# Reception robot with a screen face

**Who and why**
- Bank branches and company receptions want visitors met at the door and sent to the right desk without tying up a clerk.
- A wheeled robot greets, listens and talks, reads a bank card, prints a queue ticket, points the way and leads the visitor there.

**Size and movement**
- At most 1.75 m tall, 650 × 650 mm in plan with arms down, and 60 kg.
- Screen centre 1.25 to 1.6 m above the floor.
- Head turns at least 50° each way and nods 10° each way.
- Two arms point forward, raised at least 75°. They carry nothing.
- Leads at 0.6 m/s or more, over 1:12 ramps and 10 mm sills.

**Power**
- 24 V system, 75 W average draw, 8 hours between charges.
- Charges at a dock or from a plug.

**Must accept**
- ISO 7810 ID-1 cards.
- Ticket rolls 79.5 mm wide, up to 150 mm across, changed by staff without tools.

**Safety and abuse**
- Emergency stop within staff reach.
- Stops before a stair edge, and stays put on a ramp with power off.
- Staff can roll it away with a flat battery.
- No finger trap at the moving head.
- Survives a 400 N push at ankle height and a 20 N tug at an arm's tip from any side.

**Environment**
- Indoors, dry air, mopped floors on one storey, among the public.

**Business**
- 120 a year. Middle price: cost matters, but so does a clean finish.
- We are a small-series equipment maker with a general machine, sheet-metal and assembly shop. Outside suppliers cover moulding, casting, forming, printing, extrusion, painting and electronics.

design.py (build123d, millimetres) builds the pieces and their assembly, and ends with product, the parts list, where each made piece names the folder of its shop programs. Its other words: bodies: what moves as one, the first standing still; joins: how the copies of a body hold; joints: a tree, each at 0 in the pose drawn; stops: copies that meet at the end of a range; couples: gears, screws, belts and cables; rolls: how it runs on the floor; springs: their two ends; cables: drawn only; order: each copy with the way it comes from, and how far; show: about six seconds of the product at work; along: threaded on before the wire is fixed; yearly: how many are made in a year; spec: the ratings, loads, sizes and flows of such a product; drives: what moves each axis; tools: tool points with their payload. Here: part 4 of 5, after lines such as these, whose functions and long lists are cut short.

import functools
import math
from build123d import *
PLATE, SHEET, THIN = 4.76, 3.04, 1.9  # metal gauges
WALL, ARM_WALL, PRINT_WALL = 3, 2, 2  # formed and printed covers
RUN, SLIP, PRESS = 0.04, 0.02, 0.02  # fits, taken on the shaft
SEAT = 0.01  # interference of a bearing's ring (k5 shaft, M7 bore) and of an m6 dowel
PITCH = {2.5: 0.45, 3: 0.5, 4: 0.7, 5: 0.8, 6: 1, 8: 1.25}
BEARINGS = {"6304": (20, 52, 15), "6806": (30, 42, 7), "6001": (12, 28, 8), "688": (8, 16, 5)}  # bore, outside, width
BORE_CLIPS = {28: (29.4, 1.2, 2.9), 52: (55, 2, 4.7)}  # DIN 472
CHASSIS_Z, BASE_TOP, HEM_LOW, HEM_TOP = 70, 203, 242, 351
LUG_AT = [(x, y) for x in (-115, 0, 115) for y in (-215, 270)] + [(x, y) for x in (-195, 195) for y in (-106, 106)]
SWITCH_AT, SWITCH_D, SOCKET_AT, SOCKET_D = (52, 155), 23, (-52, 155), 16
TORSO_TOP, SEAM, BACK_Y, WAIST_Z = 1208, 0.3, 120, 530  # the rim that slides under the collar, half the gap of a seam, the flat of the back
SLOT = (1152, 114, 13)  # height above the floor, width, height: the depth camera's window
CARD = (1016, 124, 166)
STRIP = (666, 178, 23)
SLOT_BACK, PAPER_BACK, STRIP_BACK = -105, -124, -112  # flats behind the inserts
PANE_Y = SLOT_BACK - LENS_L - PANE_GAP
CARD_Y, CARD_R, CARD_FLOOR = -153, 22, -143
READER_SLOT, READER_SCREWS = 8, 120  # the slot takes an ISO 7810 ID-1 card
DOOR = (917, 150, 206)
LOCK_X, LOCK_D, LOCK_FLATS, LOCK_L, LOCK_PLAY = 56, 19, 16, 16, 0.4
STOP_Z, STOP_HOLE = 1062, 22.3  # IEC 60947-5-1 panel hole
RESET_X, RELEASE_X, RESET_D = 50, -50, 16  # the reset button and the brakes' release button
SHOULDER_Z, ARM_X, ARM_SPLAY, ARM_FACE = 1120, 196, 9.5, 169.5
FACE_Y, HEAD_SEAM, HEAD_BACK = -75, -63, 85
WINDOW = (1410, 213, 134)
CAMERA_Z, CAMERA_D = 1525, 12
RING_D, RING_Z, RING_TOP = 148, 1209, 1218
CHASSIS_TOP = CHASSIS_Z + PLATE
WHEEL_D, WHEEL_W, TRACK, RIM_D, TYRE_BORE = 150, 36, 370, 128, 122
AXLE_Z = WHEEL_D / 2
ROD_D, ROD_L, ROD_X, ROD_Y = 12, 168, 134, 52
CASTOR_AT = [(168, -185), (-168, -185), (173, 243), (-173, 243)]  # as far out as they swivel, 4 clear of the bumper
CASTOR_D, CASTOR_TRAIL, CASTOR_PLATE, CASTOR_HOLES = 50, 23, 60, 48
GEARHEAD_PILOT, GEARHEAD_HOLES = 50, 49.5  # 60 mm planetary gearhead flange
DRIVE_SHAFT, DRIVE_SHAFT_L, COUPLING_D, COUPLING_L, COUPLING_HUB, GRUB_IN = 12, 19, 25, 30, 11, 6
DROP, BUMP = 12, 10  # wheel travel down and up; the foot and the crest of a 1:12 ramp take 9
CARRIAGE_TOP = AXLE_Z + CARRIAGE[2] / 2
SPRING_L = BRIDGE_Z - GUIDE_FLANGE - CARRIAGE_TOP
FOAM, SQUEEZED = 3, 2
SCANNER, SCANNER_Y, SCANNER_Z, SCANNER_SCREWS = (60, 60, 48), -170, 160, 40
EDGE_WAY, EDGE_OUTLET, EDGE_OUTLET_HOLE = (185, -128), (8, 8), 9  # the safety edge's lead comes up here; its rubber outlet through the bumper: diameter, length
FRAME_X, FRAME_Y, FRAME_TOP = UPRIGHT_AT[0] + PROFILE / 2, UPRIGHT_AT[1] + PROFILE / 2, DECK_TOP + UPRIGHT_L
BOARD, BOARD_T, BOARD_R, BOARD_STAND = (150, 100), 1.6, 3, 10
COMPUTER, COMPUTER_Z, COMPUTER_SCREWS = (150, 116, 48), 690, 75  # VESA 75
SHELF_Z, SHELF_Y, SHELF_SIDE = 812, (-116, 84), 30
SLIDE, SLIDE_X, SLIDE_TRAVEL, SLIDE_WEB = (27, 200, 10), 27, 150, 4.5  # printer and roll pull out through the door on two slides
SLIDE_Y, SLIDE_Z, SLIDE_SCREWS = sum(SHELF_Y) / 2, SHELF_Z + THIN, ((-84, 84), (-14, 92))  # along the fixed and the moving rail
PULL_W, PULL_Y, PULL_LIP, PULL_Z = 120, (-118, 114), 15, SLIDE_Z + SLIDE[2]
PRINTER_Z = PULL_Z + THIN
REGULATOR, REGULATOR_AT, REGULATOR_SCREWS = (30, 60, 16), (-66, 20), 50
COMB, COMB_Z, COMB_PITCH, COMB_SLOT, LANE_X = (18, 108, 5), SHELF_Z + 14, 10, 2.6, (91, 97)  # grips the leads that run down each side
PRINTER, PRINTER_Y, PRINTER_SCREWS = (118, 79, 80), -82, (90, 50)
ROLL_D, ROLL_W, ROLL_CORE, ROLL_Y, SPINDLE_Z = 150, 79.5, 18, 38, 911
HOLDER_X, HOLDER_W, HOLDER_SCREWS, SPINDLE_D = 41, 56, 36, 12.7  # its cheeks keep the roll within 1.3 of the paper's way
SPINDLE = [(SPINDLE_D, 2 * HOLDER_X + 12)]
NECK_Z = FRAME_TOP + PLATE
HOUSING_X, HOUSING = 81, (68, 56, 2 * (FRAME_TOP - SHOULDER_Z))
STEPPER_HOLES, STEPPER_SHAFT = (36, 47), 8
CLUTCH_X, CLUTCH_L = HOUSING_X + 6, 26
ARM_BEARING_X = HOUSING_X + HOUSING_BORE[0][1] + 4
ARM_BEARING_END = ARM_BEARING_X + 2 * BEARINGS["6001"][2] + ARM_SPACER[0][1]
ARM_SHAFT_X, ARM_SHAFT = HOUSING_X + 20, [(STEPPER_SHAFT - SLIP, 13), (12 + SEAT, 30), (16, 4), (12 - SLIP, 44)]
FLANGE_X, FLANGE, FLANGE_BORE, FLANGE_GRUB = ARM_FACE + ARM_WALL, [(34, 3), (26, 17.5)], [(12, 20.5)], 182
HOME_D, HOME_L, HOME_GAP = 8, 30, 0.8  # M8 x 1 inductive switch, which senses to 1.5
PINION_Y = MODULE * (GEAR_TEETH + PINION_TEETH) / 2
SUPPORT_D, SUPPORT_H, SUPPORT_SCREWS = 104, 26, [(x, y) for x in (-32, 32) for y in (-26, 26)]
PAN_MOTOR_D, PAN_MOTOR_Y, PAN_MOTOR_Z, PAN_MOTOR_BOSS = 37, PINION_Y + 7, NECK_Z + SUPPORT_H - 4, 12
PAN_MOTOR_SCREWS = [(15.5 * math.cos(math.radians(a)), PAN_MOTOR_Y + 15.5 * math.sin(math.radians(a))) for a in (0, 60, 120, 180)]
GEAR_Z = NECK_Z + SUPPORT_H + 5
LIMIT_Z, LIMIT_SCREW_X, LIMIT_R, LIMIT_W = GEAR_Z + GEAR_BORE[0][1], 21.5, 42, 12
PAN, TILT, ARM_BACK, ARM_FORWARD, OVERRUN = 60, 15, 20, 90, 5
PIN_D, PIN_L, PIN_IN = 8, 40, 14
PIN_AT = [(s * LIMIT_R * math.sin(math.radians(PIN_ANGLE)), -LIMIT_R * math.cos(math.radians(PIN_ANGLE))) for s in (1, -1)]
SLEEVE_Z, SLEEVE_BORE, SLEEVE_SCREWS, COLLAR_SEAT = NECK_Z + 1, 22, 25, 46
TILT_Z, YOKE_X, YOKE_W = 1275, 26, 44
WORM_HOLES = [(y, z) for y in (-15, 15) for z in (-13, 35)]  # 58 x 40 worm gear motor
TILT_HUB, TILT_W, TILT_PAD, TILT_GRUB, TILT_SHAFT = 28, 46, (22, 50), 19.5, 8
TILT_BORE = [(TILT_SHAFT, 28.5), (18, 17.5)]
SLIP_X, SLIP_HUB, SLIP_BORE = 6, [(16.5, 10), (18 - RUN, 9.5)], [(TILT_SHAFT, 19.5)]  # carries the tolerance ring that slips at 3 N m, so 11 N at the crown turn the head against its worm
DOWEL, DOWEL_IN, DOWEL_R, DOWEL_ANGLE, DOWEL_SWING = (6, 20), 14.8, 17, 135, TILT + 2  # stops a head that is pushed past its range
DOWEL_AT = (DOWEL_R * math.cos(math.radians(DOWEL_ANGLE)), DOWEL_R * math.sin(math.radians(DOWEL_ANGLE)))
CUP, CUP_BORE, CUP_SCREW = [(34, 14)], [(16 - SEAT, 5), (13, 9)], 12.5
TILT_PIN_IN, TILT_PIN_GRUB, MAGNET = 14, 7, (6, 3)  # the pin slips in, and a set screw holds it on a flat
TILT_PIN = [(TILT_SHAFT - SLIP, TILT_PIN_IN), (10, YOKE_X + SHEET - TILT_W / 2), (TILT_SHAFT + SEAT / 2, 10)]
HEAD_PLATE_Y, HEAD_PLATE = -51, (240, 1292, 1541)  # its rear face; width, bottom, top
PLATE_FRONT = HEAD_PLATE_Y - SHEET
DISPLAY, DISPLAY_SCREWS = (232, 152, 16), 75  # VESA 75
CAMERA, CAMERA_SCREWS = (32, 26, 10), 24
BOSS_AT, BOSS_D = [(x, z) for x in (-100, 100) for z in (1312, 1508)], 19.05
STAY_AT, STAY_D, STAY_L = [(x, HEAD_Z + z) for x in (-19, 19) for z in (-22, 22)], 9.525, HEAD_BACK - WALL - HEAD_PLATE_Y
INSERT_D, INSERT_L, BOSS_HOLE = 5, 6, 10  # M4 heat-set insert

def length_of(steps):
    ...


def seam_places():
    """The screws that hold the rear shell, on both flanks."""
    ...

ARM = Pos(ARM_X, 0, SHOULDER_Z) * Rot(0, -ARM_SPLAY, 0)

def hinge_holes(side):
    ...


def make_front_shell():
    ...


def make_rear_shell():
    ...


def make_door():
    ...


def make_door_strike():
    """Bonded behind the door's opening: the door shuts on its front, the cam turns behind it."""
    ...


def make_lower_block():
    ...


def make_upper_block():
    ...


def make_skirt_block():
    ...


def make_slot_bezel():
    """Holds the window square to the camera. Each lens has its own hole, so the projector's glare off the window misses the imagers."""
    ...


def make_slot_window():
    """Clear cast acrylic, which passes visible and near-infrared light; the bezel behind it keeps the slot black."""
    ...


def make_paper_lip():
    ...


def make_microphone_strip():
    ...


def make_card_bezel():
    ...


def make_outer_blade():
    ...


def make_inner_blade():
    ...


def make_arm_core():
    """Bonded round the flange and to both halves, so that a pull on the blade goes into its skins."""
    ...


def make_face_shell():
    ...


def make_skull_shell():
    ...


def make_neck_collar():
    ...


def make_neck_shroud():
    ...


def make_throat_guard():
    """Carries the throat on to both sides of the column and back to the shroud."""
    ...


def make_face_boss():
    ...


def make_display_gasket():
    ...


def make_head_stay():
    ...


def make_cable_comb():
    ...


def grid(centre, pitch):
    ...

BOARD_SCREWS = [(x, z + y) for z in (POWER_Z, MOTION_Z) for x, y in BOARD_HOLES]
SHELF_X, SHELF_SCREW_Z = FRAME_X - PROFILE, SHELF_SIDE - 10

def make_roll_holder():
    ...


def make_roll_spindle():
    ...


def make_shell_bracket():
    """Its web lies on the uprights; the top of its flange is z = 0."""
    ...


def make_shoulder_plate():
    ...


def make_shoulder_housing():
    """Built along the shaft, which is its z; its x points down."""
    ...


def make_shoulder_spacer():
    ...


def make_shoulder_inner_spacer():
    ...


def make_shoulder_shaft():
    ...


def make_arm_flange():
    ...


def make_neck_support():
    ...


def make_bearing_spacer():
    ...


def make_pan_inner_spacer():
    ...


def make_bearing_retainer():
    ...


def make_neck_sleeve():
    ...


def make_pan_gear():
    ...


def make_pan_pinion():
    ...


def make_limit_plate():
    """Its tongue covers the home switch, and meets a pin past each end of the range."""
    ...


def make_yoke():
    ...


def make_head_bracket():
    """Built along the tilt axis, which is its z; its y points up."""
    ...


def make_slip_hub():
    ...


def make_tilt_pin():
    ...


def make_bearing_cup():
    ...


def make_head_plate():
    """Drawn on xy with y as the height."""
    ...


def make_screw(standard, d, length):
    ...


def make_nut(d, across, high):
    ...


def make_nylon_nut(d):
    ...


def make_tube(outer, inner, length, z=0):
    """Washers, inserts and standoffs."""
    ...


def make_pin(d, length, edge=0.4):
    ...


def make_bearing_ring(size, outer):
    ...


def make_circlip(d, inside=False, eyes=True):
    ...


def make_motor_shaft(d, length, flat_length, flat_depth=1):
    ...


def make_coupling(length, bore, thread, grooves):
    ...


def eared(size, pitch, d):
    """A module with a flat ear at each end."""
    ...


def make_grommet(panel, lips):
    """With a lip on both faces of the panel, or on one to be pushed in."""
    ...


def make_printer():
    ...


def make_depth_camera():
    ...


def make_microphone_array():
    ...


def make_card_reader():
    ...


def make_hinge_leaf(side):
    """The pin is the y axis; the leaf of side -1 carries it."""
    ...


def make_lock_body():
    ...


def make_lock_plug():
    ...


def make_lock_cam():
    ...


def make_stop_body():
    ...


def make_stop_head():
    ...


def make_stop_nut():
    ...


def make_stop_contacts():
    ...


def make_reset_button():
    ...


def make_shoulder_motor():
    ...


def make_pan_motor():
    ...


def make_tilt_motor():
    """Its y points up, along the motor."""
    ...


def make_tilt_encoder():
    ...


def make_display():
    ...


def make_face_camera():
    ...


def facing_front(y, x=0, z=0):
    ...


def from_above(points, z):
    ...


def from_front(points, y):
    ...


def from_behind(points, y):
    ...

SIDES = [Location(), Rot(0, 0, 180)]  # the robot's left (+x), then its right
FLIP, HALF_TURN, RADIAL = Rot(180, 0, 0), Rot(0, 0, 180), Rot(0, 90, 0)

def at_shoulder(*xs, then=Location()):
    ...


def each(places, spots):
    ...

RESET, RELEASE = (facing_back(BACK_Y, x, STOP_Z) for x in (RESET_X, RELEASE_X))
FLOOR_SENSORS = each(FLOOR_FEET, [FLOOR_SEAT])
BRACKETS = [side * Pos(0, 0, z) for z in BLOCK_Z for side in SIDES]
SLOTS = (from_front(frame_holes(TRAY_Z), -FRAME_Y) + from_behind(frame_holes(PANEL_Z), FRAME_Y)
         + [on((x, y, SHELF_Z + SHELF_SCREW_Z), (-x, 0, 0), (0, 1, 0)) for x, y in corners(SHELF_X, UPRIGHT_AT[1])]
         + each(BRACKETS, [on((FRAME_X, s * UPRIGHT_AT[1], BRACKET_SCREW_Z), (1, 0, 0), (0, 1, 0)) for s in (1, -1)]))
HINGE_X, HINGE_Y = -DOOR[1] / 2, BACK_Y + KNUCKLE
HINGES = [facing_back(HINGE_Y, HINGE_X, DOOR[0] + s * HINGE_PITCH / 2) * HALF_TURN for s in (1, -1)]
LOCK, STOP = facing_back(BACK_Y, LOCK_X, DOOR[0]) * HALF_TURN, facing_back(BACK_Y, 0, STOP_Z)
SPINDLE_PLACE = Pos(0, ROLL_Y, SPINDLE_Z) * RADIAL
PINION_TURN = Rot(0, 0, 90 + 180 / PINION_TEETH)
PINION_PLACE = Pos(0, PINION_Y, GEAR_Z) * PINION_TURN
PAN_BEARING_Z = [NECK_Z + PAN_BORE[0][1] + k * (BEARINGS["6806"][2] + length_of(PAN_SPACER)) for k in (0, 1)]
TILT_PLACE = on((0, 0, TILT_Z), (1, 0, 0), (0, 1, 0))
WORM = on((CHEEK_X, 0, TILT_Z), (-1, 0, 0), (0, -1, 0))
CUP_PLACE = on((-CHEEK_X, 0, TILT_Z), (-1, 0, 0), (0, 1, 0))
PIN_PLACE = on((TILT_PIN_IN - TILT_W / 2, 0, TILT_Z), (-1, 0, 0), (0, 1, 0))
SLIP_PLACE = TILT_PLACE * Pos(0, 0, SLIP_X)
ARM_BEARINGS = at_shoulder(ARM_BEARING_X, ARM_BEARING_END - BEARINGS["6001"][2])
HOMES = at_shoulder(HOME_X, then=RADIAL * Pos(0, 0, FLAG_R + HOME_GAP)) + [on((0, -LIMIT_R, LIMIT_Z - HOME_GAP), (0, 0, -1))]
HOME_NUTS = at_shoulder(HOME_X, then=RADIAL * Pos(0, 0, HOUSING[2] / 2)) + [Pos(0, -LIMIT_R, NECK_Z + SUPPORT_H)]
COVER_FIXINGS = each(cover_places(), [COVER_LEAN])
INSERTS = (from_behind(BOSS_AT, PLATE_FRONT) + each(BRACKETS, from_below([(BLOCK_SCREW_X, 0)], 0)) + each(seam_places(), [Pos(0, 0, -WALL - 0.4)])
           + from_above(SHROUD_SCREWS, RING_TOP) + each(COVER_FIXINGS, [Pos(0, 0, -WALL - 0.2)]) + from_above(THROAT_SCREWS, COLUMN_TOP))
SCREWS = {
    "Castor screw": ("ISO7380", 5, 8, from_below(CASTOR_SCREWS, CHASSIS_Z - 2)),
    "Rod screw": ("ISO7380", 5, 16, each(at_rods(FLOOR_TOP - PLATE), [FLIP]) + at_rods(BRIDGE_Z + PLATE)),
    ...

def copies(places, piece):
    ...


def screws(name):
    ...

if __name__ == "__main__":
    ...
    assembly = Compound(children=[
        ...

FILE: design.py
        Pos(0, PRINTER_Y, PRINTER_Z) * make_printer(),  # Ticket printer-1
        Pos(*REGULATOR_AT, SHELF_Z) * FLIP * eared(REGULATOR, REGULATOR_SCREWS, 3),  # Printer regulator-1
        *copies(each(SIDES, [Pos(SHELF_X, 0, COMB_Z)]), make_cable_comb()),  # Cable comb
        Pos(0, ROLL_Y, PRINTER_Z) * make_roll_holder(),  # Roll holder-1
        SPINDLE_PLACE * Pos(0, 0, -length_of(SPINDLE) / 2) * make_roll_spindle(),  # Roll spindle-1
        SPINDLE_PLACE * Pos((ROLL_CORE - SPINDLE_D) / 2, 0, -ROLL_W / 2) * make_tube(ROLL_D, ROLL_CORE, ROLL_W),  # Paper roll-1
        *copies(BRACKETS, make_shell_bracket()),  # Shell bracket
        Pos(0, 0, FRAME_TOP) * make_shoulder_plate(),  # Shoulder plate-1
        *copies([Pos(0, -LIMIT_R, FRAME_TOP), Pos(*EDGE_WAY, CHASSIS_TOP) * FLIP], make_grommet(PLATE, 1)),  # Cable bush
        Location() * make_front_shell(),  # Front shell-1
        *copies(SIDES, make_skirt_block()),  # Skirt block
        *copies(SIDES, make_lower_block()),  # Lower block
        *copies(SIDES, make_upper_block()),  # Upper block
        *copies(INSERTS, make_tube(INSERT_D, 4, INSERT_L, -INSERT_L)),  # Insert
        Location() * make_slot_bezel(),  # Slot bezel-1
        facing_front(PANE_Y, 0, SLOT[0]) * make_slot_window(),  # Slot window-1
        facing_front(SLOT_BACK, 0, SLOT[0]) * make_depth_camera(),  # Depth camera-1
        Location() * make_card_bezel(),  # Card bezel-1
        facing_front(CARD_FLOOR, 0, CARD[0]) * make_card_reader(),  # Card reader-1
        Location() * make_paper_lip(),  # Paper lip-1
        Location() * make_microphone_strip(),  # Microphone strip-1
        facing_front(STRIP_BACK - 9, 0, STRIP[0]) * make_microphone_array(),  # Microphone array-1
        Location() * make_rear_shell(),  # Rear shell-1
        *copies(seam_places(), make_screw("ISO7380", 4, 10)),  # Seam screw
        facing_front(BACK_Y, 0, DOOR[0]) * make_door(),  # Door-1
        facing_front(BACK_Y - WALL, DOOR[1] / 2 + 5, DOOR[0]) * make_door_strike(),  # Door strike-1
        *copies(HINGES, make_hinge_leaf(-1)),  # Hinge fixed leaf
        *copies(HINGES, make_hinge_leaf(1)),  # Hinge door leaf
        *copies(from_front(hinge_holes(-1) + hinge_holes(1), BACK_Y - WALL), make_nylon_nut(3)),  # Hinge nut
        LOCK * make_lock_body(),  # Lock body-1
        LOCK * make_lock_plug(),  # Lock plug-1
        LOCK * make_lock_cam(),  # Lock cam-1
        LOCK * Pos(0, 0, -WALL - 3) * make_nut(LOCK_D, 22, 3),  # Lock nut-1
        STOP * make_stop_body(),  # Stop button body-1
        STOP * make_stop_head(),  # Stop button head-1
        STOP * make_stop_contacts(),  # Stop button contacts-1
        STOP * Pos(0, 0, 2 - WALL) * make_stop_nut(),  # Stop button nut-1
        RESET * make_reset_button(),  # Reset button-1
        RESET * Pos(0, 0, -WALL - 3) * make_nut(RESET_D, 19, 3),  # Reset button nut-1
        RELEASE * make_reset_button(),  # Release button-1
        RELEASE * Pos(0, 0, -WALL - 3) * make_nut(RESET_D, 19, 3),  # Release button nut-1
        *copies(at_shoulder(HOUSING_X), make_shoulder_housing()),  # Shoulder housing
        *copies(at_shoulder(HOUSING_X), make_shoulder_motor()),  # Shoulder motor
        *copies(at_shoulder(HOUSING_X), make_motor_shaft(STEPPER_SHAFT, 18, 12)),  # Shoulder motor shaft
        *copies(at_shoulder(CLUTCH_X), make_coupling(CLUTCH_L, STEPPER_SHAFT, 4, (11, 13, 15))),  # Slip clutch
        *copies(ARM_BEARINGS, make_bearing_ring("6001", True)),  # Shoulder bearing outer
        *copies(ARM_BEARINGS, make_bearing_ring("6001", False)),  # Shoulder bearing inner
        *copies(at_shoulder(ARM_BEARING_X + BEARINGS["6001"][2]), make_shoulder_spacer()),  # Shoulder spacer
        *copies(at_shoulder(ARM_BEARING_X + BEARINGS["6001"][2]), make_shoulder_inner_spacer()),  # Shoulder inner spacer
        *copies(at_shoulder(ARM_BEARING_X - BORE_CLIPS[28][1], ARM_BEARING_END), make_circlip(28, True)),  # Housing circlip
        *copies(at_shoulder(ARM_BEARING_X, then=FLIP), make_circlip(12)),  # Shaft circlip
        *copies(at_shoulder(ARM_SHAFT_X), make_shoulder_shaft()),  # Shoulder shaft
        *copies(at_shoulder(FLANGE_X), make_arm_flange()),  # Arm flange
        *copies(each(SIDES, [ARM]), make_inner_blade()),  # Inner blade
        *copies(each(SIDES, [ARM]), make_outer_blade()),  # Outer blade
        *copies(each(SIDES, [ARM]), make_arm_core()),  # Arm core
        *copies(HOMES, make_pin(HOME_D, HOME_L)),  # Home switch
        *copies(HOME_NUTS, make_nut(HOME_D, 13, 4)),  # Home switch nut
        Pos(0, 0, NECK_Z) * make_neck_support(),  # Neck support-1
        *copies(from_above(PIN_AT, NECK_Z + SUPPORT_H - PIN_IN), make_pin(PIN_D + SEAT, PIN_L)),  # Stop pin
        *copies([Pos(0, 0, z) for z in PAN_BEARING_Z], make_bearing_ring("6806", True)),  # Pan bearing outer
        *copies([Pos(0, 0, z) for z in PAN_BEARING_Z], make_bearing_ring("6806", False)),  # Pan bearing inner
        Pos(0, 0, PAN_BEARING_Z[0] + BEARINGS["6806"][2]) * make_bearing_spacer(),  # Bearing spacer-1
        Pos(0, 0, PAN_BEARING_Z[0] + BEARINGS["6806"][2]) * make_pan_inner_spacer(),  # Pan inner spacer-1
        Pos(0, 0, NECK_Z + SUPPORT_H) * make_bearing_retainer(),  # Bearing retainer-1
        Pos(0, 0, PAN_BEARING_Z[0]) * FLIP * make_circlip(30, eyes=False),  # Sleeve circlip-1
        Pos(0, 0, SLEEVE_Z) * make_neck_sleeve(),  # Neck sleeve-1
        Pos(0, 0, GEAR_Z) * make_pan_gear(),  # Pan gear-1
        Pos(0, 0, LIMIT_Z) * make_limit_plate(),  # Limit plate-1
        Pos(0, PINION_Y, PAN_MOTOR_Z) * make_pan_motor(),  # Pan motor-1
        Pos(0, PINION_Y, PAN_MOTOR_Z) * PINION_TURN * make_motor_shaft(6, 21, 12, 0.5),  # Pan motor shaft-1
        PINION_PLACE * make_pan_pinion(),  # Pan pinion-1
        Location() * make_neck_collar(),  # Neck collar-1
        Location() * make_neck_shroud(),  # Neck shroud-1
        Location() * make_throat_guard(),  # Throat guard-1
        Pos(0, 0, RING_TOP) * make_yoke(),  # Yoke-1
        WORM * make_tilt_motor(),  # Tilt motor-1
        WORM * HALF_TURN * make_motor_shaft(TILT_SHAFT, 15, 12),  # Tilt motor shaft-1
        TILT_PLACE * make_head_bracket(),  # Head bracket-1
        SLIP_PLACE * make_slip_hub(),  # Slip hub-1
        SLIP_PLACE * make_tube(TILT_BORE[1][0] + PRESS, SLIP_HUB[0][0] - PRESS, SLIP_HUB[0][1]),  # Tolerance ring-1
        TILT_PLACE * Pos(*DOWEL_AT, TILT_W / 2 - DOWEL_IN) * make_pin(DOWEL[0] + SEAT, DOWEL[1]),  # Tilt stop pin-1
        PIN_PLACE * make_tilt_pin(),  # Tilt pin-1
        PIN_PLACE * Pos(0, 0, length_of(TILT_PIN) - MAGNET[1]) * make_pin(*MAGNET, 0.1),  # Encoder magnet-1
        CUP_PLACE * make_bearing_cup(),  # Bearing cup-1
        CUP_PLACE * make_bearing_ring("688", True),  # Tilt bearing outer-1
        CUP_PLACE * make_bearing_ring("688", False),  # Tilt bearing inner-1
        CUP_PLACE * Pos(0, 0, length_of(CUP)) * make_tilt_encoder(),  # Tilt encoder-1
        facing_front(HEAD_PLATE_Y) * make_head_plate(),  # Head plate-1
        *copies(from_behind(STAY_AT, HEAD_PLATE_Y), make_head_stay()),  # Head stay
        facing_front(PLATE_FRONT, 0, WINDOW[0]) * make_display(),  # Display-1
        facing_front(FACE_Y + WALL + FOAM, 0, WINDOW[0]) * make_display_gasket(),  # Display gasket-1
        facing_front(PLATE_FRONT, 0, CAMERA_Z) * make_face_camera(),  # Face camera-1
        *copies(from_behind(BOSS_AT, FACE_Y + WALL), make_face_boss()),  # Face boss
        Location() * make_face_shell(),  # Face shell-1
        Location() * make_skull_shell(),  # Skull shell-1
        *screws("Castor screw"),  # Castor screw
        *screws("Rod screw"),  # Rod screw
        *screws("Cartridge screw"),  # Cartridge screw
        *screws("Coupling set screw"),  # Coupling set screw
        *screws("Wheel screw"),  # Wheel screw
        *screws("Hold-down screw"),  # Hold-down screw
        *screws("Strap screw"),  # Strap screw
        *screws("Driver screw"),  # Driver screw
        *screws("Scanner screw"),  # Scanner screw
        *screws("Post screw"),  # Post screw
        *screws("Bumper screw"),  # Bumper screw
        *screws("Cover screw"),  # Cover screw
        *screws("Cover block screw"),  # Cover block screw
        *screws("Contact screw"),  # Contact screw
        *screws("Upright screw"),  # Upright screw
        *screws("Hem screw"),  # Hem screw
        *screws("Slot screw"),  # Slot screw
        *screws("Board screw"),  # Board screw
        *screws("Computer screw"),  # Computer screw
        *screws("Speaker screw"),  # Speaker screw
        *screws("Fan screw"),  # Fan screw
        *screws("Printer screw"),  # Printer screw
        *screws("Holder screw"),  # Holder screw
        *screws("Regulator screw"),  # Regulator screw
        *screws("Block screw"),  # Block screw
        *screws("Reader screw"),  # Reader screw
        *screws("Hinge screw"),  # Hinge screw
        *screws("Stepper screw"),  # Stepper screw
        *screws("Clutch set screw"),  # Clutch set screw
        *screws("Flag screw"),  # Flag screw
        *screws("Housing screw"),  # Housing screw
        *screws("Flange set screw"),  # Flange set screw
        *screws("Support screw"),  # Support screw
        *screws("Neck screw"),  # Neck screw
        *screws("Gear set screw"),  # Gear set screw
        *screws("Pinion set screw"),  # Pinion set screw
        *screws("Yoke screw"),  # Yoke screw
        *screws("Shroud screw"),  # Shroud screw
        *screws("Worm screw"),  # Worm screw
        *screws("Tilt set screw"),  # Tilt set screw
        *screws("Encoder screw"),  # Encoder screw
        *screws("Head screw"),  # Head screw
        *screws("Camera screw"),  # Camera screw
        *screws("Skull screw"),  # Skull screw
        *screws("Connector screw"),  # Connector screw
        *screws("Floor sensor screw"),  # Floor sensor screw
        *screws("Slide screw"),  # Slide screw
        *screws("Pin set screw"),  # Pin set screw
        *screws("Floor bracket screw"),  # Floor bracket screw
        *screws("Reserve screw"),  # Reserve screw
        *screws("Throat screw"),  # Throat screw
    ])


# ================================================================ Product
def n(name, *numbers):
    return [f"{name}-{k}" for k in numbers or (1,)]


def run_of(name, first, last):
    return n(name, *range(first, last + 1))


def every(name):
    return run_of(name, 1, len(SCREWS[name][3]))


def share(name, count, side):
    """The copies of the left (0) or right (1) side, which has count of them."""
    return run_of(name, side * count + 1, (side + 1) * count)


def made(material, finish, *names):
    return {name: {"folder": name.lower().replace(" ", "_"), "material": material, "finish": finish} for name in names}


def unit(name, material, finish, grams, threads=(), **more):
    return {"bought": name, "material": material, "finish": finish, "grams": grams, **({"threads": list(threads)} if threads else {}), **more}


def thread(d, start, end, male=False, pitch=None):
    return {"male": male, "d": d, "pitch": pitch or PITCH[d], "from": list(start), "to": list(end)}


def holes(d, points, depth):
    return [thread(d, (x, y, 0), (x, y, depth)) for x, y in points]


def grub_holes(d, length, bore):
    return [thread(d, (COUPLING_D / 2, 0, z), (bore / 2, 0, z)) for z in (GRUB_IN, length - GRUB_IN)]


WHITE, YELLOW, BLACK = "#f1f1ea paint", "#f0b400 paint", "black plastic"
WHEEL_MOTOR = "flat brushless planetary gear motor 24 V 60 W 3.8 A, 30:1, 100 rpm, 4.5 N m, Hall sensors, encoder and spring-applied brake 0.12 N m, 24 V 4 W"
STEPPER = "NEMA 17 stepper motor 1.2 A with 20:1 planetary gearhead, 2.5 N m"
PAN_MOTOR = "gear motor 37 mm, 24 V, 35 rpm, 0.7 N m, encoder"
TILT_MOTOR = "self-locking worm gear motor, 5840 frame, 24 V, 10 rpm, 3.5 N m"
CASTOR = "plate castor with 50 mm rubber wheel, 70 high, 40 kg"
STOP_BUTTON = "emergency stop button 22 mm, 40 mm head, twist release, 2 NC"
BUTTONS = (("Reset", "blue"), ("Release", "black"))
PUSH_BUTTON, SLIDE_UNIT = "push button 16 mm, momentary, 1 NO, 24 V 2 A", "partial-extension ball slide 27 x 200, opens 150, hold-in detent, rails tapped M4"
CAM_LOCK, BUTT_HINGE, GX16 = "cam lock 19 x 16 with screwed-on cam 35", "butt hinge 40 x 40 x 1.2, steel, 2 screws a leaf", "GX16 panel socket, 2 pins, 7 A"
LIDAR, INDUCTIVE = "laser scanner 240 degrees, 5.6 m, USB 5 V 2.5 W", "inductive proximity switch M8 x 1, 30 long, 24 V, NPN open collector"

PIECES = {
    **made("ABS", WHITE, "Base cover", "Battery cover", "Hem", "Front shell", "Rear shell", "Door", "Face shell", "Skull shell"),
    **made("ABS", YELLOW, "Inner blade", "Outer blade"),
    **made("ABS", "white plastic", "Face boss"),
    **made("PA12", WHITE, "Card bezel", "Paper lip"),

    **made("PA12", "white plastic", "Skirt block", "Lower block", "Upper block", "Cover block", "Door strike", "Arm core"),
    **made("PA12", YELLOW, "Neck collar"),
    **made("PA12", "#3a1c14 paint", "Neck shroud", "Throat guard"),
    **made("PA12", "black paint", "Microphone strip"),
    **made("acrylic", "clear", "Slot window"),
    **made("acrylic", "#38101a plastic", "Front band", "Rear band"),
    **made("rubber EPDM", "black rubber", "Loom grommet", "Cable comb"),
    **made("foam", "black foam", "Battery pad", "Display gasket"),
    **made("mild steel S235", "black paint", "Chassis", "Bumper", "Bumper lug"),
    **made("mild steel S235", "zinc steel", "Deck", "Rod bridge", "Battery strap", "Scanner stand", "Connector bracket", "Bearing retainer", "Limit plate", "Floor bracket"),
    **made("structural steel S355", "zinc steel", "Yoke"),
    **made("steel C45", "blackened steel", "Axle", "Slip hub"),
    **made("alloy steel 42CrMo4", "blackened steel", "Shoulder shaft"),
    **made("aluminium 6061-T6", "aluminium", "Carriage", "Bearing cartridge", "Wheel hub", "Deck post", "Hem post", "Shoulder plate", "Shoulder housing", "Arm flange", "Neck support", "Neck sleeve", "Bearing spacer",
           "Head bracket", "Bearing cup", "Head stay", "Pan gear", "Shoulder spacer", "Battery frame", "Shoulder inner spacer", "Pan inner spacer"),
    **made("aluminium 6063-T6", "aluminium", "Upright"),
    **made("aluminium 5052-H32", "aluminium", "Electronics tray", "Rear panel", "Printer shelf", "Printer tray", "Roll holder", "Shell bracket", "Head plate"),
    **made("acetal (POM)", "white plastic", "Stop ring", "Spring guide", "Roll spindle"),
    **made("brass C360", "brass", "Pan pinion", "Tilt pin"),  # a steel pin would short the encoder's magnet
    **made("brass C360", "nickel", "Contact bar"),
    **made("spring steel", "blackened steel", "Wheel spring"),
    **made("FR4", "green", "Power board", "Motion board"),
    **made("PA12", "black paint", "Slot bezel"),
    **{name: {"bought": f"{standard} M{d}x{length}"} for name, (standard, d, length, _) in SCREWS.items()},
    "Seam screw": {"bought": "ISO7380 M4x10"},
    **{name: {"bought": f"ISO10511 M{d}"} for name, d in (("Hinge nut", 3), ("Module nut", 3), ("Panel nut", 4))},
    "Insert": {"bought": f"INSERT M4x{INSERT_L}"},
    "Board standoff": {"bought": f"STANDOFF M3x{BOARD_STAND}"},
    **{name: unit(f"hardened dowel pin {d} m6 x {length}, steel, ISO 8734", "hardened steel, 60 HRC", "ground steel", grams) for name, d, length, grams in (("Stop pin", PIN_D, PIN_L, 15.7), ("Tilt stop pin", *DOWEL, 4.4))},
    "Tolerance ring": unit("corrugated tolerance ring 18 x 10, slips at 3 N m", "stainless spring steel 301", "steel", 1.3),
    "Terminal spacer": unit("brass spacer M4 x 3, plain, outside 8", "brass C360", "brass", 0.9),
    "Encoder magnet": {"bought": "MAGNET 6x3"},  # magnetised across its diameter
    **{f"{joint} bearing {part}": {"bought": f"BEARING {size}"} for joint, size in (("Shoulder", "6001"), ("Tilt", "688")) for part in ("outer", "inner")},
    **{f"{joint} bearing {part}": unit(f"ball bearing {size}-2RS", "bearing steel 100Cr6", "steel", grams * part_of)
       for joint, size, grams in (("Wheel", "6304", 144), ("Pan", "6806", 26)) for part, part_of in (("outer", 0.7), ("inner", 0.3))},
    **{name: unit(f"{kind} x {t}", "spring steel", "blackened steel", grams, flexible=True) for name, kind, t, grams in (
        ("Cartridge circlip", "bore circlip DIN 472 52", 2, 9), ("Housing circlip", "bore circlip DIN 472 28", 1.2, 2), ("Axle circlip", "shaft circlip DIN 471 20", 1.2, 1.3),
        ("Shaft circlip", "shaft circlip DIN 471 12", 1, 0.5), ("Sleeve circlip", "shaft snap ring without lugs, type SW 30", 1.5, 2.5))},
    "Castor plate": unit(CASTOR, "zinc steel", "zinc steel", 75),
    "Castor fork": unit(CASTOR, "zinc steel", "zinc steel", 93),
    "Castor wheel": unit(CASTOR, "rubber", "black rubber", 33),
    "Guide rod": unit("linear shaft 12 h6 x 168, hardened and ground, both ends tapped M5", "hardened shaft steel", "steel", 144, [thread(5, (0, 0, 0), (0, 0, 14)), thread(5, (0, 0, ROD_L), (0, 0, ROD_L - 14))]),
    "Guide bush": unit("sintered bronze bush 12 x 16 x 20", "sintered bronze", "bronze", 12),
    "Wheel motor": unit(WHEEL_MOTOR, "steel and aluminium", "black paint", 1350, holes(5, grid((0, 0), (GEARHEAD_HOLES,) * 2), -8)),
    "Wheel motor shaft": unit(WHEEL_MOTOR, "steel C45", "steel", 22),
    "Wheel brake": unit(WHEEL_MOTOR, "steel and copper", "zinc steel", 220),
    "Jaw coupling": unit("jaw coupling 25 x 30, bores 12, 9 N m", "aluminium 6061-T6", "aluminium", 30, grub_holes(5, COUPLING_L, DRIVE_SHAFT)),
    "Wheel key": unit("parallel key DIN6885 A 6 x 6 x 14, steel C45", "steel C45", "steel", 3.6),
    "Tyre": unit("stretch-on solid tyre 150 x 36 for a 128 rim between lips, polyurethane 80 Shore A", "rubber", "black rubber", 200),
    "Wheel washer": unit("large washer ISO 7093 M8", "zinc steel", "zinc steel", 6),
    "Battery": unit("lithium-ion battery pack 24 V 30 Ah with protection board, 20 A fuse, thermistor, and a fused charge port with blocking diode", "cells in a plastic case", "#1f5fc0 plastic", 5600),
    "Wheel driver": unit("brushless motor driver 24 V 10 A with encoder and enable inputs", "aluminium and FR4", "black paint", 180),
    "Laser scanner": unit(LIDAR, "PC", BLACK, 210, holes(3, grid((0, 0), (SCANNER_SCREWS,) * 2), 6)),
    "Scanner lamp": unit(LIDAR, "PC", "yellow plastic", 0.6),
    "Sonar": unit("ultrasonic range module, 40 kHz, 5 V 0.1 W", "ABS", BLACK, 12),
    "Docking camera": unit("infrared docking camera module, USB 5 V 1 W", "ABS", BLACK, 40),
    "Nose camera": unit("time-of-flight depth camera module, 60 degrees, USB 5 V 2 W", "ABS", BLACK, 40),
    "Floor sensor": unit("time-of-flight cliff sensor, 2 degree beam, 100 readings a second, switching output with a taught distance, 5 V 0.35 W", "ABS", BLACK, 9),
    "Reserve battery": unit("battery box with lid and three 9 V alkaline blocks 6LR61 in series, 27 V", "cells in a plastic case", BLACK, 170),
    "Charge diodes": unit("potted ideal-diode OR-ing module, two inputs, each with a 7.5 A fuse, and a sense output, 60 V 10 A, loses 0.3 W", "epoxy and FR4", BLACK, 50),
    "Safety edge": unit("pressure-sensitive safety edge 35 x 6, self-adhesive, 8k2 end resistor, 3.3 V", "rubber EPDM", "black rubber", 420),
    **{f"Cover {half}": unit(f"floating blind-mate drawer connector, {half}, 6 contacts 20 A and 18 signal contacts", "PBT-GF30", BLACK, 30) for half in ("socket", "plug")},
    "Main switch": unit("round rocker switch, hole 23, on-off, two poles, 20 A", "PA6", BLACK, 9),
    "Charge socket": unit(GX16, "zinc", "chrome", 12, [thread(SOCKET_D, (0, 0, 0), (0, 0, -12), True, 1)]),
    "Charge socket nut": unit(GX16, "zinc", "chrome", 2, [thread(SOCKET_D, (0, 0, 0), (0, 0, 3), pitch=1)]),
    "Front LED tape": unit("addressable RGB LED tape, 5050 chips, 30 a metre, 5 V 3 W", "polyimide", "#ffe4e4 plastic", 12),
    "Rear LED tape": unit("addressable RGB LED tape, 5050 chips, 30 a metre, 5 V 5 W", "polyimide", "#e4ecff plastic", 20),
    **{f"{end} band adhesive": unit(f"double-sided acrylic foam tape 6 x 2.3, {metres} m", "foam", "black foam", 10 * metres) for end, metres in (("Front", 1.4), ("Rear", 2.5))},
    "Slot nut": unit("T-slot nut with spring ball, slot 6, M4, steel", "zinc steel", "zinc steel", 4, [thread(4, (0, 0, -0.6), (0, 0, -5))]),
    "Computer": unit("fanless industrial computer 12 V 25 W", "aluminium", "dark grey paint", 1200, holes(4, grid((0, 0), (COMPUTER_SCREWS,) * 2), 7)),
    "Speaker": unit("loudspeaker 3 inch, square frame, 8 ohm 10 W", "steel and ferrite", "black paint", 220),
    "Fan": unit("axial fan 80 x 80 x 25, 12 V 2 W, 64 m3/h", "PBT-GF30", BLACK, 80),
    "Fan guard": unit("wire finger guard 80 x 80", "mild steel S235", "chrome", 14),
    "Grommet": unit("rubber grommet for a 16 mm hole, bore 12", "rubber", "black rubber", 1),
    "Cable bush": unit("push-in rubber cable bush for a 16 mm hole, bore 12", "rubber", "black rubber", 1),
    "Amplifier": unit("class D audio amplifier module 12 V, 2 x 10 W", "aluminium and FR4", "black paint", 45),
    "Ticket printer": unit("kiosk thermal printer with cutter, 80 mm paper, 24 V 40 W", "steel and ABS", "grey plastic", 1100, holes(4, grid((0, 0), PRINTER_SCREWS), 7)),
    "Slide fixed rail": unit(SLIDE_UNIT, "aluminium", "aluminium", 80, holes(4, [(0, y) for y in SLIDE_SCREWS[0]], SLIDE_WEB)),
    "Slide moving rail": unit(SLIDE_UNIT, "aluminium", "aluminium", 55, [thread(4, (0, y, SLIDE[2]), (0, y, SLIDE_WEB + 0.2)) for y in SLIDE_SCREWS[1]]),
    "Printer regulator": unit("buck-boost converter module, 18 to 36 V in, 24 V 3 A out", "aluminium and FR4", "black paint", 55),
    "Paper roll": unit("thermal paper roll 79.5 x 150", "card", "white", 1100, prop=True),
    "Depth camera": unit("stereo depth camera module, USB 5 V 1.5 W", "aluminium and glass", BLACK, 35),
    "Card reader": unit("swipe card reader, USB 5 V 0.3 W", "ABS", "#e6e4dc plastic", 120, holes(3, [(0, s * READER_SCREWS / 2) for s in (1, -1)], 6)),
    "Microphone array": unit("linear array of four microphones, USB 5 V 0.5 W", "aluminium and FR4", "aluminium", 15),
    "Hinge fixed leaf": unit(BUTT_HINGE, "zinc steel", "zinc steel", 11),
    "Hinge door leaf": unit(BUTT_HINGE, "zinc steel", "zinc steel", 8),
    "Lock body": unit(CAM_LOCK, "zinc", "chrome", 20, [thread(LOCK_D, (0, 0, 0), (0, 0, -LOCK_L), True, 1)]),
    "Lock plug": unit(CAM_LOCK, "zinc", "chrome", 14),
    "Lock cam": unit(CAM_LOCK, "zinc steel", "zinc steel", 8),
    "Lock nut": unit(CAM_LOCK, "zinc steel", "zinc steel", 4, [thread(LOCK_D, (0, 0, 0), (0, 0, 3), pitch=1)]),
    "Stop button body": unit(STOP_BUTTON, "PA6", "yellow plastic", 14, [thread(22, (0, 0, 0), (0, 0, -13), True, 1.5)]),
    "Stop button head": unit(STOP_BUTTON, "PA6", "red plastic", 14),
    "Stop button contacts": unit(STOP_BUTTON, "PA6", "grey plastic", 28),
    "Stop button nut": unit(STOP_BUTTON, "PA6", "grey plastic", 4, [thread(22, (0, 0, -8), (0, 0, -2), pitch=1.5)]),
    **{f"{name} button": unit(f"{colour} {PUSH_BUTTON}", "PA6", f"{colour} plastic", 8, [thread(RESET_D, (0, 0, 0), (0, 0, -14), True, 1)]) for name, colour in BUTTONS},
    **{f"{name} button nut": unit(f"{colour} {PUSH_BUTTON}", "zinc steel", "zinc steel", 2, [thread(RESET_D, (0, 0, 0), (0, 0, 3), pitch=1)]) for name, colour in BUTTONS},
    "Shoulder motor": unit(STEPPER, "steel and aluminium", "black paint", 520),
    "Shoulder motor shaft": unit(STEPPER, "steel C45", "steel", 9),
    "Slip clutch": unit("friction slip coupling 25 x 26, bores 8, slips at 4 N m", "steel C45", "steel", 70, grub_holes(4, CLUTCH_L, STEPPER_SHAFT)),
    "Home switch": unit(INDUCTIVE, "brass C360", "nickel", 14, [thread(HOME_D, (0, 0, 0), (0, 0, HOME_L), True, 1)]),
    "Home switch nut": {"bought": "ISO4035 M8x1"},
    "Pan motor": unit(PAN_MOTOR, "zinc steel", "zinc steel", 210, holes(3, [(x, y - PINION_Y) for x, y in PAN_MOTOR_SCREWS], -5)),
    "Pan motor shaft": unit(PAN_MOTOR, "steel C45", "steel", 6),
    "Tilt motor": unit(TILT_MOTOR, "zinc steel", "zinc steel", 370, holes(4, WORM_HOLES, -6)),
    "Tilt motor shaft": unit(TILT_MOTOR, "steel C45", "steel", 8),
    "Tilt encoder": unit("absolute magnetic encoder module, 12 bit, 3.3 V", "FR4", "green plastic", 4),
    "Display": unit("10.1 inch open-frame display with driver board, HDMI, 12 V 6 W, VESA 75", "glass and steel", "#a58fa3 plastic", 520, holes(4, grid((0, 0), (DISPLAY_SCREWS,) * 2), 8)),
    "Face camera": unit("camera module, 2 megapixel, USB 5 V 1 W", "ABS", BLACK, 14, holes(2.5, [(s * CAMERA_SCREWS / 2, 0) for s in (1, -1)], 6)),
}

BODIES = {"base": n("Chassis")}
JOINTS, JOINS, STOPS, SPRINGS, DRIVES, ORDER = [], [], [], [], [], []


def hinge(name, parent, at, axis, **more):
    JOINTS.append({"name": name, "type": "hinge", "on": parent, "moves": name, "at": list(at), "axis": list(axis), **more})


def join(how, first, others):
    JOINS.extend([first, other, how] for other in others)


def put(names, way=None, travel=0, **more):
    return {"put": names, **({"from": list(way), "travel": travel} if way else {}), **more}


def group(name, *steps):
    return {"group": name, "steps": list(steps)}


ABOVE, BELOW, FRONT, BEHIND, LEFT, RIGHT = (0, 0, 1), (0, 0, -1), (0, -1, 0), (0, 1, 0), (1, 0, 0), (-1, 0, 0)

for k, (x, y) in enumerate(CASTOR_AT, 1):
    BODIES |= {f"castor {k}": n("Castor fork", k), f"castor wheel {k}": n("Castor wheel", k)}
    hinge(f"castor {k}", "base", (x, y, CHASSIS_Z), ABOVE)
    hinge(f"castor wheel {k}", f"castor {k}", (x, y + CASTOR_TRAIL, CASTOR_D / 2), LEFT)

for i, (side, s, out, inward) in enumerate((("left", 1, LEFT, RIGHT), ("right", -1, RIGHT, LEFT))):
    one, two, four = (functools.partial(share, count=count, side=i) for count in (1, 2, 4))
    carriage, wheel, arm = f"{side} carriage", f"{side} wheel", f"{side} shoulder"
    BODIES[carriage] = one("Carriage") + four("Guide bush") + one("Wheel motor") + one("Wheel brake") + one("Bearing cartridge") + two("Wheel bearing outer") + one("Cartridge circlip") + four("Cartridge screw")
    BODIES[wheel] = two("Wheel bearing inner") + two("Coupling set screw") + [one(name)[0] for name in ("Axle", "Wheel motor shaft", "Jaw coupling", "Axle circlip", "Wheel key", "Wheel hub", "Tyre", "Wheel washer", "Wheel screw")]
    BODIES[arm] = two("Shoulder bearing inner") + [one(name)[0] for name in (
        "Shoulder shaft", "Shoulder inner spacer", "Shoulder motor shaft", "Slip clutch", "Clutch set screw", "Flag screw", "Shaft circlip", "Arm flange", "Flange set screw", "Arm core", "Inner blade", "Outer blade")]
    JOINTS.append({"name": carriage, "type": "slide", "on": "base", "moves": carriage, "at": [s * ROD_X, 0, AXLE_Z], "axis": list(ABOVE), "range": [-DROP, BUMP], "holds_by": "load"})  # the floor holds it up against its springs
    hinge(wheel, carriage, (s * TRACK / 2, 0, AXLE_Z), LEFT)
    hinge(arm, "base", (s * ARM_FACE, 0, SHOULDER_Z), RIGHT, range=[-ARM_BACK, ARM_FORWARD])
    STOPS += [{"joint": carriage, "at": -DROP, "between": one("Carriage") + two("Stop ring")[:1]}, {"joint": carriage, "at": BUMP, "between": four("Guide bush")[1:2] + two("Spring guide")[:1]}]
    SPRINGS += [{"copy": copy, "from": [carriage, [s * ROD_X, s * y, CARRIAGE_TOP]], "to": ["base", [s * ROD_X, s * y, CARRIAGE_TOP + SPRING_L]]} for copy, y in zip(two("Wheel spring"), (ROD_Y, -ROD_Y))]
    DRIVES += [{"joint": wheel, "by": one("Wheel motor") + one("Wheel motor shaft"), "rated": 4.5, "peak": 9, "speed": 600, "brake": True},
               {"joint": arm, "by": one("Shoulder motor") + one("Shoulder motor shaft"), "rated": 2.5, "peak": 4, "speed": 60}]
    join("press", *one("Carriage"), four("Guide bush"))
    join("press", *one("Bearing cartridge"), two("Wheel bearing outer"))
    join("press", *one("Axle"), two("Wheel bearing inner"))
    join("press", *one("Wheel hub"), one("Tyre"))  # stretched 5% onto its seat, and drawn unstretched
    join("glue", *one("Axle"), one("Wheel screw"))  # thread glue
    join("press", *one("Shoulder housing"), two("Shoulder bearing outer"))
    join("press", *one("Shoulder shaft"), two("Shoulder bearing inner"))
    join("glue", *one("Inner blade"), one("Arm flange") + one("Outer blade"))
    join("glue", *one("Arm core"), one("Arm flange") + one("Inner blade") + one("Outer blade"))
    bearings = [put(pair, out, 35) for pair in map(list, zip(two("Shoulder bearing outer"), two("Shoulder bearing inner")))]
    ORDER += [
        group(f"{side} rim", put(one("Wheel hub")), put(one("Tyre"), out, 50)),
        group(f"{side} block", put(one("Carriage")), put(four("Guide bush")[1::2], ABOVE, 25), put(four("Guide bush")[::2], BELOW, 25)),
        group(f"{side} drive", put(one("Bearing cartridge")), *[put(pair, out, 40) for pair in map(list, zip(two("Wheel bearing outer"), two("Wheel bearing inner")))],
              put(one("Cartridge circlip"), out, 10), put(one("Axle"), out, 60), put(one("Axle circlip"), inward, 25), put(one("Jaw coupling"), inward, 20), put(two("Coupling set screw")[1:], ABOVE, 12),
              put([f"@{side} block"], inward, 40), put(one("Wheel motor") + one("Wheel motor shaft") + one("Wheel brake"), inward, 25), put(four("Cartridge screw"), out, 55), put(two("Coupling set screw")[:1], ABOVE, 35),
              put(one("Wheel key"), ABOVE, 10), put([f"@{side} rim"], out, 50), put(one("Wheel washer"), out, 5), put(one("Wheel screw"), out, 20),
              put(two("Guide rod"), ABOVE, 90), put(two("Stop ring"), BELOW, 10)),
        group(f"{side} clutch", put(one("Slip clutch")), put(one("Flag screw"), BELOW, 12)),
        group(f"{side} shoulder", put(one("Shoulder housing")), put(two("Housing circlip")[:1], out, 35), bearings[0], put(one("Shoulder spacer"), out, 25), put(one("Shoulder inner spacer"), out, 25), bearings[1],
              put(two("Housing circlip")[1:], out, 10), put(one("Shoulder shaft"), out, 55), put(one("Shaft circlip"), inward, 40), put([f"@{side} clutch"], inward, 35),
              put(one("Shoulder motor") + one("Shoulder motor shaft"), inward, 25), put(four("Stepper screw"), inward, 15), put(one("Clutch set screw"), BELOW, 25),
              put(one("Home switch"), BELOW, 20), put(one("Home switch nut"), BELOW, 25)),
        group(f"{side} arm", put(one("Inner blade")), put(one("Arm flange"), out, 35), put(one("Arm core"), out, 40), put(one("Outer blade"), out, 40)),
    ]

BODIES["pan"] = (n("Neck sleeve") + n("Pan bearing inner", 1, 2) + n("Neck screw", 8, 9) + every("Yoke screw") + every("Worm screw") + every("Encoder screw") + every("Shroud screw") + every("Throat screw") + n("Insert", 15, 16, 25, 26)
                 + [n(name)[0] for name in ("Sleeve circlip", "Pan inner spacer", "Pan gear", "Gear set screw", "Limit plate", "Neck collar", "Neck shroud", "Throat guard", "Yoke", "Tilt motor", "Bearing cup", "Tilt bearing outer", "Tilt encoder")])
BODIES["pan pinion"] = n("Pan pinion") + n("Pan motor shaft") + n("Pinion set screw")
BODIES["tilt"] = ([n(name)[0] for name in ("Head bracket", "Slip hub", "Tolerance ring", "Tilt stop pin", "Tilt motor shaft", "Tilt set screw", "Tilt pin", "Pin set screw", "Encoder magnet", "Tilt bearing inner", "Head plate", "Display", "Display gasket", "Face camera", "Face shell", "Skull shell")]
                  + run_of("Head stay", 1, 4) + run_of("Face boss", 1, 4) + run_of("Insert", 1, 4) + every("Head screw") + every("Camera screw") + every("Skull screw"))
BODIES["door"] = n("Door") + n("Hinge door leaf", 1, 2) + run_of("Hinge screw", 5, 8) + run_of("Hinge nut", 5, 8) + n("Lock body") + n("Lock nut")
BODIES["lock"] = n("Lock plug") + n("Lock cam")
BODIES["stop button"] = n("Stop button head")
BODIES["printer tray"] = (n("Printer tray") + n("Slide moving rail", 1, 2) + run_of("Slide screw", 5, 8) + n("Ticket printer") + every("Printer screw") + n("Roll holder") + every("Holder screw") + n("Panel nut", 5, 6)
                          + n("Roll spindle") + n("Paper roll"))
hinge("pan", "base", (0, 0, RING_Z), ABOVE, range=[-PAN, PAN])
hinge("pan pinion", "base", (0, PINION_Y, GEAR_Z), ABOVE)
hinge("tilt", "pan", (0, 0, TILT_Z), LEFT, range=[-TILT, TILT])
hinge("door", "base", (HINGE_X, HINGE_Y, DOOR[0]), ABOVE, range=[0, 170], after={"lock": 90}, holds_by="hand")
hinge("lock", "door", (LOCK_X, BACK_Y, DOOR[0]), BEHIND, range=[0, 90], holds_by=n("Lock plug") + n("Lock body"))
JOINTS.append({"name": "stop button", "type": "slide", "on": "base", "moves": "stop button", "at": [0, BACK_Y, STOP_Z], "axis": list(FRONT), "range": [0, 5], "holds_by": n("Stop button head") + n("Stop button body")})
JOINTS.append({"name": "printer tray", "type": "slide", "on": "base", "moves": "printer tray", "at": [SLIDE_X, SLIDE_Y, PULL_Z], "axis": list(BEHIND), "range": [0, SLIDE_TRAVEL],
               "after": {"lock": 90, "door": 120}, "holds_by": n("Slide moving rail") + n("Slide fixed rail")})
STOPS += [{"joint": "door", "at": 0, "between": n("Door") + n("Door strike")}]
DRIVES += [{"joint": "pan", "by": n("Pan motor") + n("Pan motor shaft"), "rated": 1.9, "peak": 5, "speed": 60},
           {"joint": "tilt", "by": n("Tilt motor") + n("Tilt motor shaft"), "rated": 2.5, "peak": 2.5, "speed": 30}]  # as its bridge limits it

join("glue", "Battery strap-1", n("Battery pad"))
join("rests", "Battery-1", n("Chassis"))
join("glue", "Base cover-1", n("Sonar", 1, 2) + n("Nose camera") + n("Front LED tape") + n("Front band adhesive"))  # sensors and tapes sit on adhesive tape, which peels off
join("glue", "Battery cover-1", n("Sonar", 3, 4) + n("Docking camera") + n("Rear LED tape") + n("Rear band adhesive") + n("Connector bracket", 2) + n("Charge diodes"))
LUGS = run_of("Bumper lug", 1, len(LUG_AT))
join("weld", "Bumper-1", LUGS)  # a 3 mm MIG fillet under each, in a jig with the chassis's holes
join("glue", "Bumper-1", n("Safety edge"))
join("press", "Chassis-1", n("Cable bush", 2))
join("snap", "Battery cover-1", n("Main switch"))
join("glue", "Deck-1", n("Loom grommet"))
join("glue", "Printer shelf-1", n("Cable comb", 1, 2))
join("glue", "Front band-1", n("Front band adhesive"))
join("glue", "Rear band-1", n("Rear band adhesive"))
STANDOFFS = run_of("Board standoff", 1, len(BOARD_SCREWS))
join("press", "Electronics tray-1", STANDOFFS)  # self-clinching
join("snap", "Rear panel-1", n("Grommet", 1, 2))
join("press", "Shoulder plate-1", n("Cable bush"))
join("rests", "Roll spindle-1", n("Roll holder"))
join("rests", "Paper roll-1", n("Roll spindle"))  # it turns there as the printer pulls
BLOCKS = n("Skirt block", 1, 2) + n("Lower block", 1, 2) + n("Upper block", 1, 2)
COVER_BLOCKS = run_of("Cover block", 1, len(COVER_FIXINGS))
join("glue", "Front shell-1", BLOCKS + n("Slot bezel") + n("Card bezel") + n("Paper lip") + n("Microphone strip"))
for piece, k in [*zip(run_of("Face boss", 1, 4), range(1, 5)), *zip(BLOCKS[2:], range(5, 9)), *zip(BLOCKS, range(9, 15)), *zip(n("Neck collar", 1, 1) + COVER_BLOCKS + n("Neck collar", 1, 1), range(15, 27))]:
    join("press", piece, n("Insert", k))  # knurled, and set with heat
join("glue", "Slot bezel-1", n("Depth camera"))
join("glue", "Slot bezel-1", n("Slot window"))  # black acrylic transfer adhesive, cut away at the lenses
join("glue", "Microphone strip-1", n("Microphone array"))
join("glue", "Rear shell-1", n("Door strike"))
join("press", "Neck support-1", n("Pan bearing outer", 1, 2))
join("glue", "Neck support-1", n("Stop pin", 1, 2))  # the dowels are pressed in with retaining compound
join("press", "Neck sleeve-1", n("Pan bearing inner", 1, 2))
join("press", "Tolerance ring-1", n("Slip hub") + n("Head bracket"))
join("glue", "Head bracket-1", n("Tilt stop pin"))  # pressed in with retaining compound
join("press", "Tilt pin-1", n("Tilt bearing inner"))
join("glue", "Tilt pin-1", n("Encoder magnet"))
join("press", "Bearing cup-1", n("Tilt bearing outer"))
join("glue", "Face shell-1", run_of("Face boss", 1, 4) + n("Display gasket"))

FLANK_WAYS = [[round(v, 3) for v in at.z_axis.direction] for at in COVER_FIXINGS]
FLOOR_WAYS = [[round(v, 3) for v in at.z_axis.direction] for at in FLOOR_SENSORS]
ORDER += [
    group("bumper", put(n("Bumper")), put(LUGS, ABOVE, 10)),
    *[group(f"floor sensor {k}", put(n("Floor bracket", k)), put(n("Floor sensor", k), way, 10), put(share("Floor sensor screw", 2, k - 1), way, 10)) for k, way in enumerate(FLOOR_WAYS, 1)],
    group("scanner", put(n("Scanner stand")), put(n("Laser scanner") + n("Scanner lamp"), ABOVE, 10), put(every("Scanner screw"), BELOW, 10)),
    group("strap", put(n("Battery strap")), put(n("Battery pad"), BELOW, 120)),
    group("battery", put(n("Battery")), put(["@strap"], ABOVE, 120)),
    # The tapes are unrolled along the covers
    group("base cover", put(n("Base cover")), put(n("Front LED tape") + n("Front band adhesive"), in_place="wound"), put(n("Front band"), FRONT, 150),
          put(n("Sonar", 1, 2), (0, 1, -0.2), 12), put(n("Nose camera"), BEHIND, 10)),
    group("cover socket", put(n("Connector bracket", 1)), put(n("Cover socket"), ABOVE, 15), put(n("Connector screw", 1, 2), ABOVE, 20)),
    group("cover plug", put(n("Connector bracket", 2)), put(n("Cover plug"), BELOW, 15), put(n("Connector screw", 3, 4), BELOW, 20)),
    group("battery cover", put(n("Battery cover")), put(n("Rear LED tape") + n("Rear band adhesive"), in_place="wound"), put(n("Rear band"), ABOVE, 115),
          put(n("Sonar", 3, 4), (0, -1, -0.14), 12), put(n("Docking camera"), (0, -1, -0.052), 10), put(["@cover plug"], BELOW, 10), put(n("Charge diodes"), BELOW, 10),
          put(n("Contact bar", 1, 2), BEHIND, 10), put(n("Terminal spacer", 1, 2), (0, -1, -0.052), 6), put(every("Contact screw"), (0, -1, -0.052), 12),
          put(n("Main switch"), (0, 1, 0.052), 30), put(n("Charge socket"), (0, 1, 0.052), 25), put(n("Charge socket nut"), (0, -1, -0.052), 20)),
    *[group(f"cover block {k}", put(n("Cover block", k)), put(n("Insert", 16 + k), way, 10)) for k, way in enumerate(FLANK_WAYS, 1)],
    group("frame", put(n("Deck")), put(run_of("Upright", 1, 4) + run_of("Hem post", 1, 4) + n("Loom grommet"), ABOVE, 10), put(run_of("Upright screw", 1, 4) + run_of("Hem screw", 1, 4), BELOW, 20),
          *[put([f"@floor sensor {k}"], ABOVE, 10) for k in range(1, 5)], put(every("Floor bracket screw"), ABOVE, 10)),
    group("electronics", put(n("Electronics tray")), put(STANDOFFS, FRONT, 12), put(n("Power board") + n("Motion board") + n("Computer"), BEHIND, 10),
          put(every("Board screw"), BEHIND, 10), put(every("Computer screw"), FRONT, 10)),
    group("rear panel", put(n("Rear panel")), put(n("Speaker", 1, 2) + n("Fan") + n("Amplifier"), BEHIND, 40), put(n("Fan guard") + n("Grommet", 1, 2), BEHIND, 10),
          put(every("Speaker screw") + every("Fan screw"), BEHIND, 40), put(run_of("Module nut", 1, 10) + run_of("Panel nut", 1, 4), FRONT, 10)),
    group("roll", put(n("Roll spindle")), put(n("Paper roll"), LEFT, 100)),
    group("printer tray", put(n("Printer tray")), put(n("Ticket printer") + n("Roll holder"), ABOVE, 10), put(every("Printer screw"), BELOW, 10), put(every("Holder screw"), ABOVE, 12),
          put(n("Panel nut", 5, 6), BELOW, 10)),
    group("shelf", put(n("Printer shelf")), *[put(n("Slide fixed rail", k) + n("Slide moving rail", k), ABOVE, 10) for k in (1, 2)], put(run_of("Slide screw", 1, 4) + n("Printer regulator"), BELOW, 10),
          put(every("Regulator screw"), BELOW, 12), put(n("Module nut", 11, 12), ABOVE, 10)),
    group("gear", put(n("Pan gear")), put(n("Limit plate"), ABOVE, 5), put(n("Neck screw", 8, 9), ABOVE, 10)),
    group("sleeve", put(n("Neck sleeve")), put(["@gear"], BELOW, 55), put(n("Gear set screw"), FRONT, 12)),
    group("neck", put(n("Neck support")), put(n("Stop pin", 1, 2), ABOVE, 16), put(n("Pan motor") + n("Pan motor shaft"), BELOW, 45), put(run_of("Neck screw", 1, 4), ABOVE, 10),
          put(n("Pan bearing outer", 1) + n("Pan bearing inner", 1), ABOVE, 25), put(n("Bearing spacer"), ABOVE, 20), put(n("Pan inner spacer"), ABOVE, 20),
          put(n("Pan bearing outer", 2) + n("Pan bearing inner", 2), ABOVE, 10),
          put(n("Bearing retainer"), ABOVE, 25), put(run_of("Neck screw", 5, 7), ABOVE, 10), put(n("Home switch", 3), ABOVE, 30), put(n("Home switch nut", 3), ABOVE, 25),
          put(["@sleeve"], ABOVE, 50), put(n("Sleeve circlip"), BELOW, 10), put(n("Pan pinion"), ABOVE, 45), put(n("Pinion set screw"), tuple(PINION_TURN.x_axis.direction), 10)),
    group("shoulders", put(n("Shoulder plate")), put(n("Cable bush"), BELOW, 10), put(["@neck"], ABOVE, 55), put(every("Support screw"), BELOW, 15), put(["@left shoulder"], BELOW, 10), put(["@right shoulder"], BELOW, 10), put(every("Housing screw"), ABOVE, 15)),
    group("reader", put(n("Card bezel")), put(n("Card reader"), FRONT, 15), put(every("Reader screw"), BEHIND, 12)),
    group("window", put(n("Slot bezel")), put(n("Slot window"), FRONT, 15), put(n("Depth camera"), BEHIND, 10)),
    group("microphones", put(n("Microphone strip")), put(n("Microphone array"), BEHIND, 20)),
    group("front shell", put(n("Front shell")), put(BLOCKS, BEHIND, 30), put(run_of("Insert", 5, 8), BELOW, 10), put(n("Insert", 9), (0.97, 0.06, 0.22), 10), put(n("Insert", 10), (-0.97, 0.06, 0.22), 10),
          put(n("Insert", 11, 13), (1, 0.055, 0), 10), put(n("Insert", 12, 14), (-1, 0.055, 0), 10),
          put(["@window"], BEHIND, 25), put(["@microphones"], BEHIND, 25), put(n("Paper lip"), BEHIND, 20), put(["@reader"], FRONT, 15)),
    group("rear shell", put(n("Rear shell")), put(n("Door strike"), FRONT, 10), put(n("Door"), BEHIND, 10), put(n("Hinge fixed leaf", 1, 2) + n("Hinge door leaf", 1, 2), BEHIND, 10),
          put(every("Hinge screw"), BEHIND, 10), put(run_of("Hinge nut", 1, 8), FRONT, 10), put(n("Lock body") + n("Lock plug"), BEHIND, 25), put(n("Lock nut"), FRONT, 20), put(n("Lock cam"), FRONT, 10),
          put(n("Stop button body") + n("Stop button head"), BEHIND, 20), put(n("Stop button nut"), FRONT, 15), put(n("Stop button contacts"), FRONT, 10),
          put(n("Reset button") + n("Release button"), BEHIND, 40), put(n("Reset button nut") + n("Release button nut"), FRONT, 35)),
    group("collar", put(n("Neck collar")), put(n("Insert", 15, 16, 25, 26), ABOVE, 10)),
    group("slip hub", put(n("Slip hub")), put(n("Tilt set screw"), BEHIND, 8), put(n("Tolerance ring"), RIGHT, 12)),
    group("bracket", put(n("Head bracket")), put(["@slip hub"], LEFT, 20), put(n("Tilt stop pin"), LEFT, 20)),
    group("pin", put(n("Tilt pin")), put(n("Encoder magnet"), RIGHT, 5)),
    group("cup", put(n("Bearing cup")), put(n("Tilt bearing outer") + n("Tilt bearing inner"), LEFT, 8), put(["@pin"], LEFT, 12)),
    group("head", put(n("Head plate")), put(run_of("Head stay", 1, 4), BEHIND, 10), put(run_of("Head screw", 1, 4), FRONT, 10), put(n("Display") + n("Face camera"), FRONT, 10),
          put(run_of("Head screw", 5, 8) + every("Camera screw"), BEHIND, 10)),
    group("face", put(n("Face shell")), put(run_of("Face boss", 1, 4) + n("Display gasket"), BEHIND, 15), put(run_of("Insert", 1, 4), BEHIND, 10)),
    put(n("Chassis")),
    *[put(n("Castor plate", k) + n("Castor fork", k) + n("Castor wheel", k), BELOW, 10) for k in range(1, 5)], put(every("Castor screw"), BELOW, 10),
    # The rods come in with their carriage, which spaces them while their screws are tightened
    put(["@left drive"], ABOVE, 200), put(["@right drive"], ABOVE, 200), put(run_of("Rod screw", 1, 4), BELOW, 20), put(run_of("Wheel spring", 1, 4), ABOVE, 90), put(run_of("Spring guide", 1, 4), ABOVE, 80),
    put(n("Rod bridge", 1, 2), ABOVE, 10), put(run_of("Rod screw", 5, 8), ABOVE, 20),
    put(n("Battery frame") + n("Wheel driver", 1, 2) + n("Reserve battery") + n("Cable bush", 2), ABOVE, 10), put(["@scanner"], ABOVE, 10), put(["@cover socket"], ABOVE, 10),
    put(every("Hold-down screw") + every("Driver screw") + every("Reserve screw"), ABOVE, 10),
    *[put([f"@cover block {k}"], ABOVE, 10) for k in range(1, len(COVER_BLOCKS) + 1)], put(every("Cover block screw"), ABOVE, 20),
    put(run_of("Deck post", 1, 4), ABOVE, 10), put(run_of("Post screw", 1, 4), BELOW, 20),
    put(["@bumper"], BELOW, 75), put(every("Bumper screw"), BELOW, 15), put(n("Safety edge"), in_place="wound"),
    put(["@frame"], ABOVE, 10), put(run_of("Post screw", 5, 8), ABOVE, 20), put(n("Hem"), ABOVE, 910), put(run_of("Hem screw", 5, 8), ABOVE, 15),
    put(run_of("Slot nut", 1, len(SLOTS)), ABOVE, 770), put(["@shelf"], FRONT, 170), put(n("Slot screw", 9, 12), RIGHT, 10), put(n("Slot screw", 10, 11), LEFT, 10),
    put(["@printer tray"], ABOVE, 30), put(run_of("Slide screw", 5, 8), ABOVE, 10), put(n("Cable comb", 1), LEFT, 25), put(n("Cable comb", 2), RIGHT, 25),
    put(["@electronics"], FRONT, 60), put(run_of("Slot screw", 1, 4), FRONT, 10), put(["@rear panel"], BEHIND, 40), put(run_of("Slot screw", 5, 8), BEHIND, 10),
    put(n("Shell bracket", 1, 3), LEFT, 10), put(n("Shell bracket", 2, 4), RIGHT, 10), put(n("Slot screw", 13, 14, 17, 18), LEFT, 10), put(n("Slot screw", 15, 16, 19, 20), RIGHT, 10),
    put(["@shoulders"], ABOVE, 75), put(run_of("Upright screw", 5, 8), ABOVE, 20),
    put(["@collar"], ABOVE, 15), put(n("Yoke"), ABOVE, 50), put(every("Yoke screw"), ABOVE, 12), put(["@bracket"], path=[[-2.6, 0, 0], [0, 0, 65]]),
    put(n("Tilt motor") + n("Tilt motor shaft"), path=[[16, 0, 0], [0, 0, 60]]), put(every("Worm screw"), RIGHT, 110),
    put(["@cup"], RIGHT, 25), put(n("Tilt encoder"), RIGHT, 5), put(every("Encoder screw"), RIGHT, 22), put(n("Pin set screw"), BEHIND, 14),
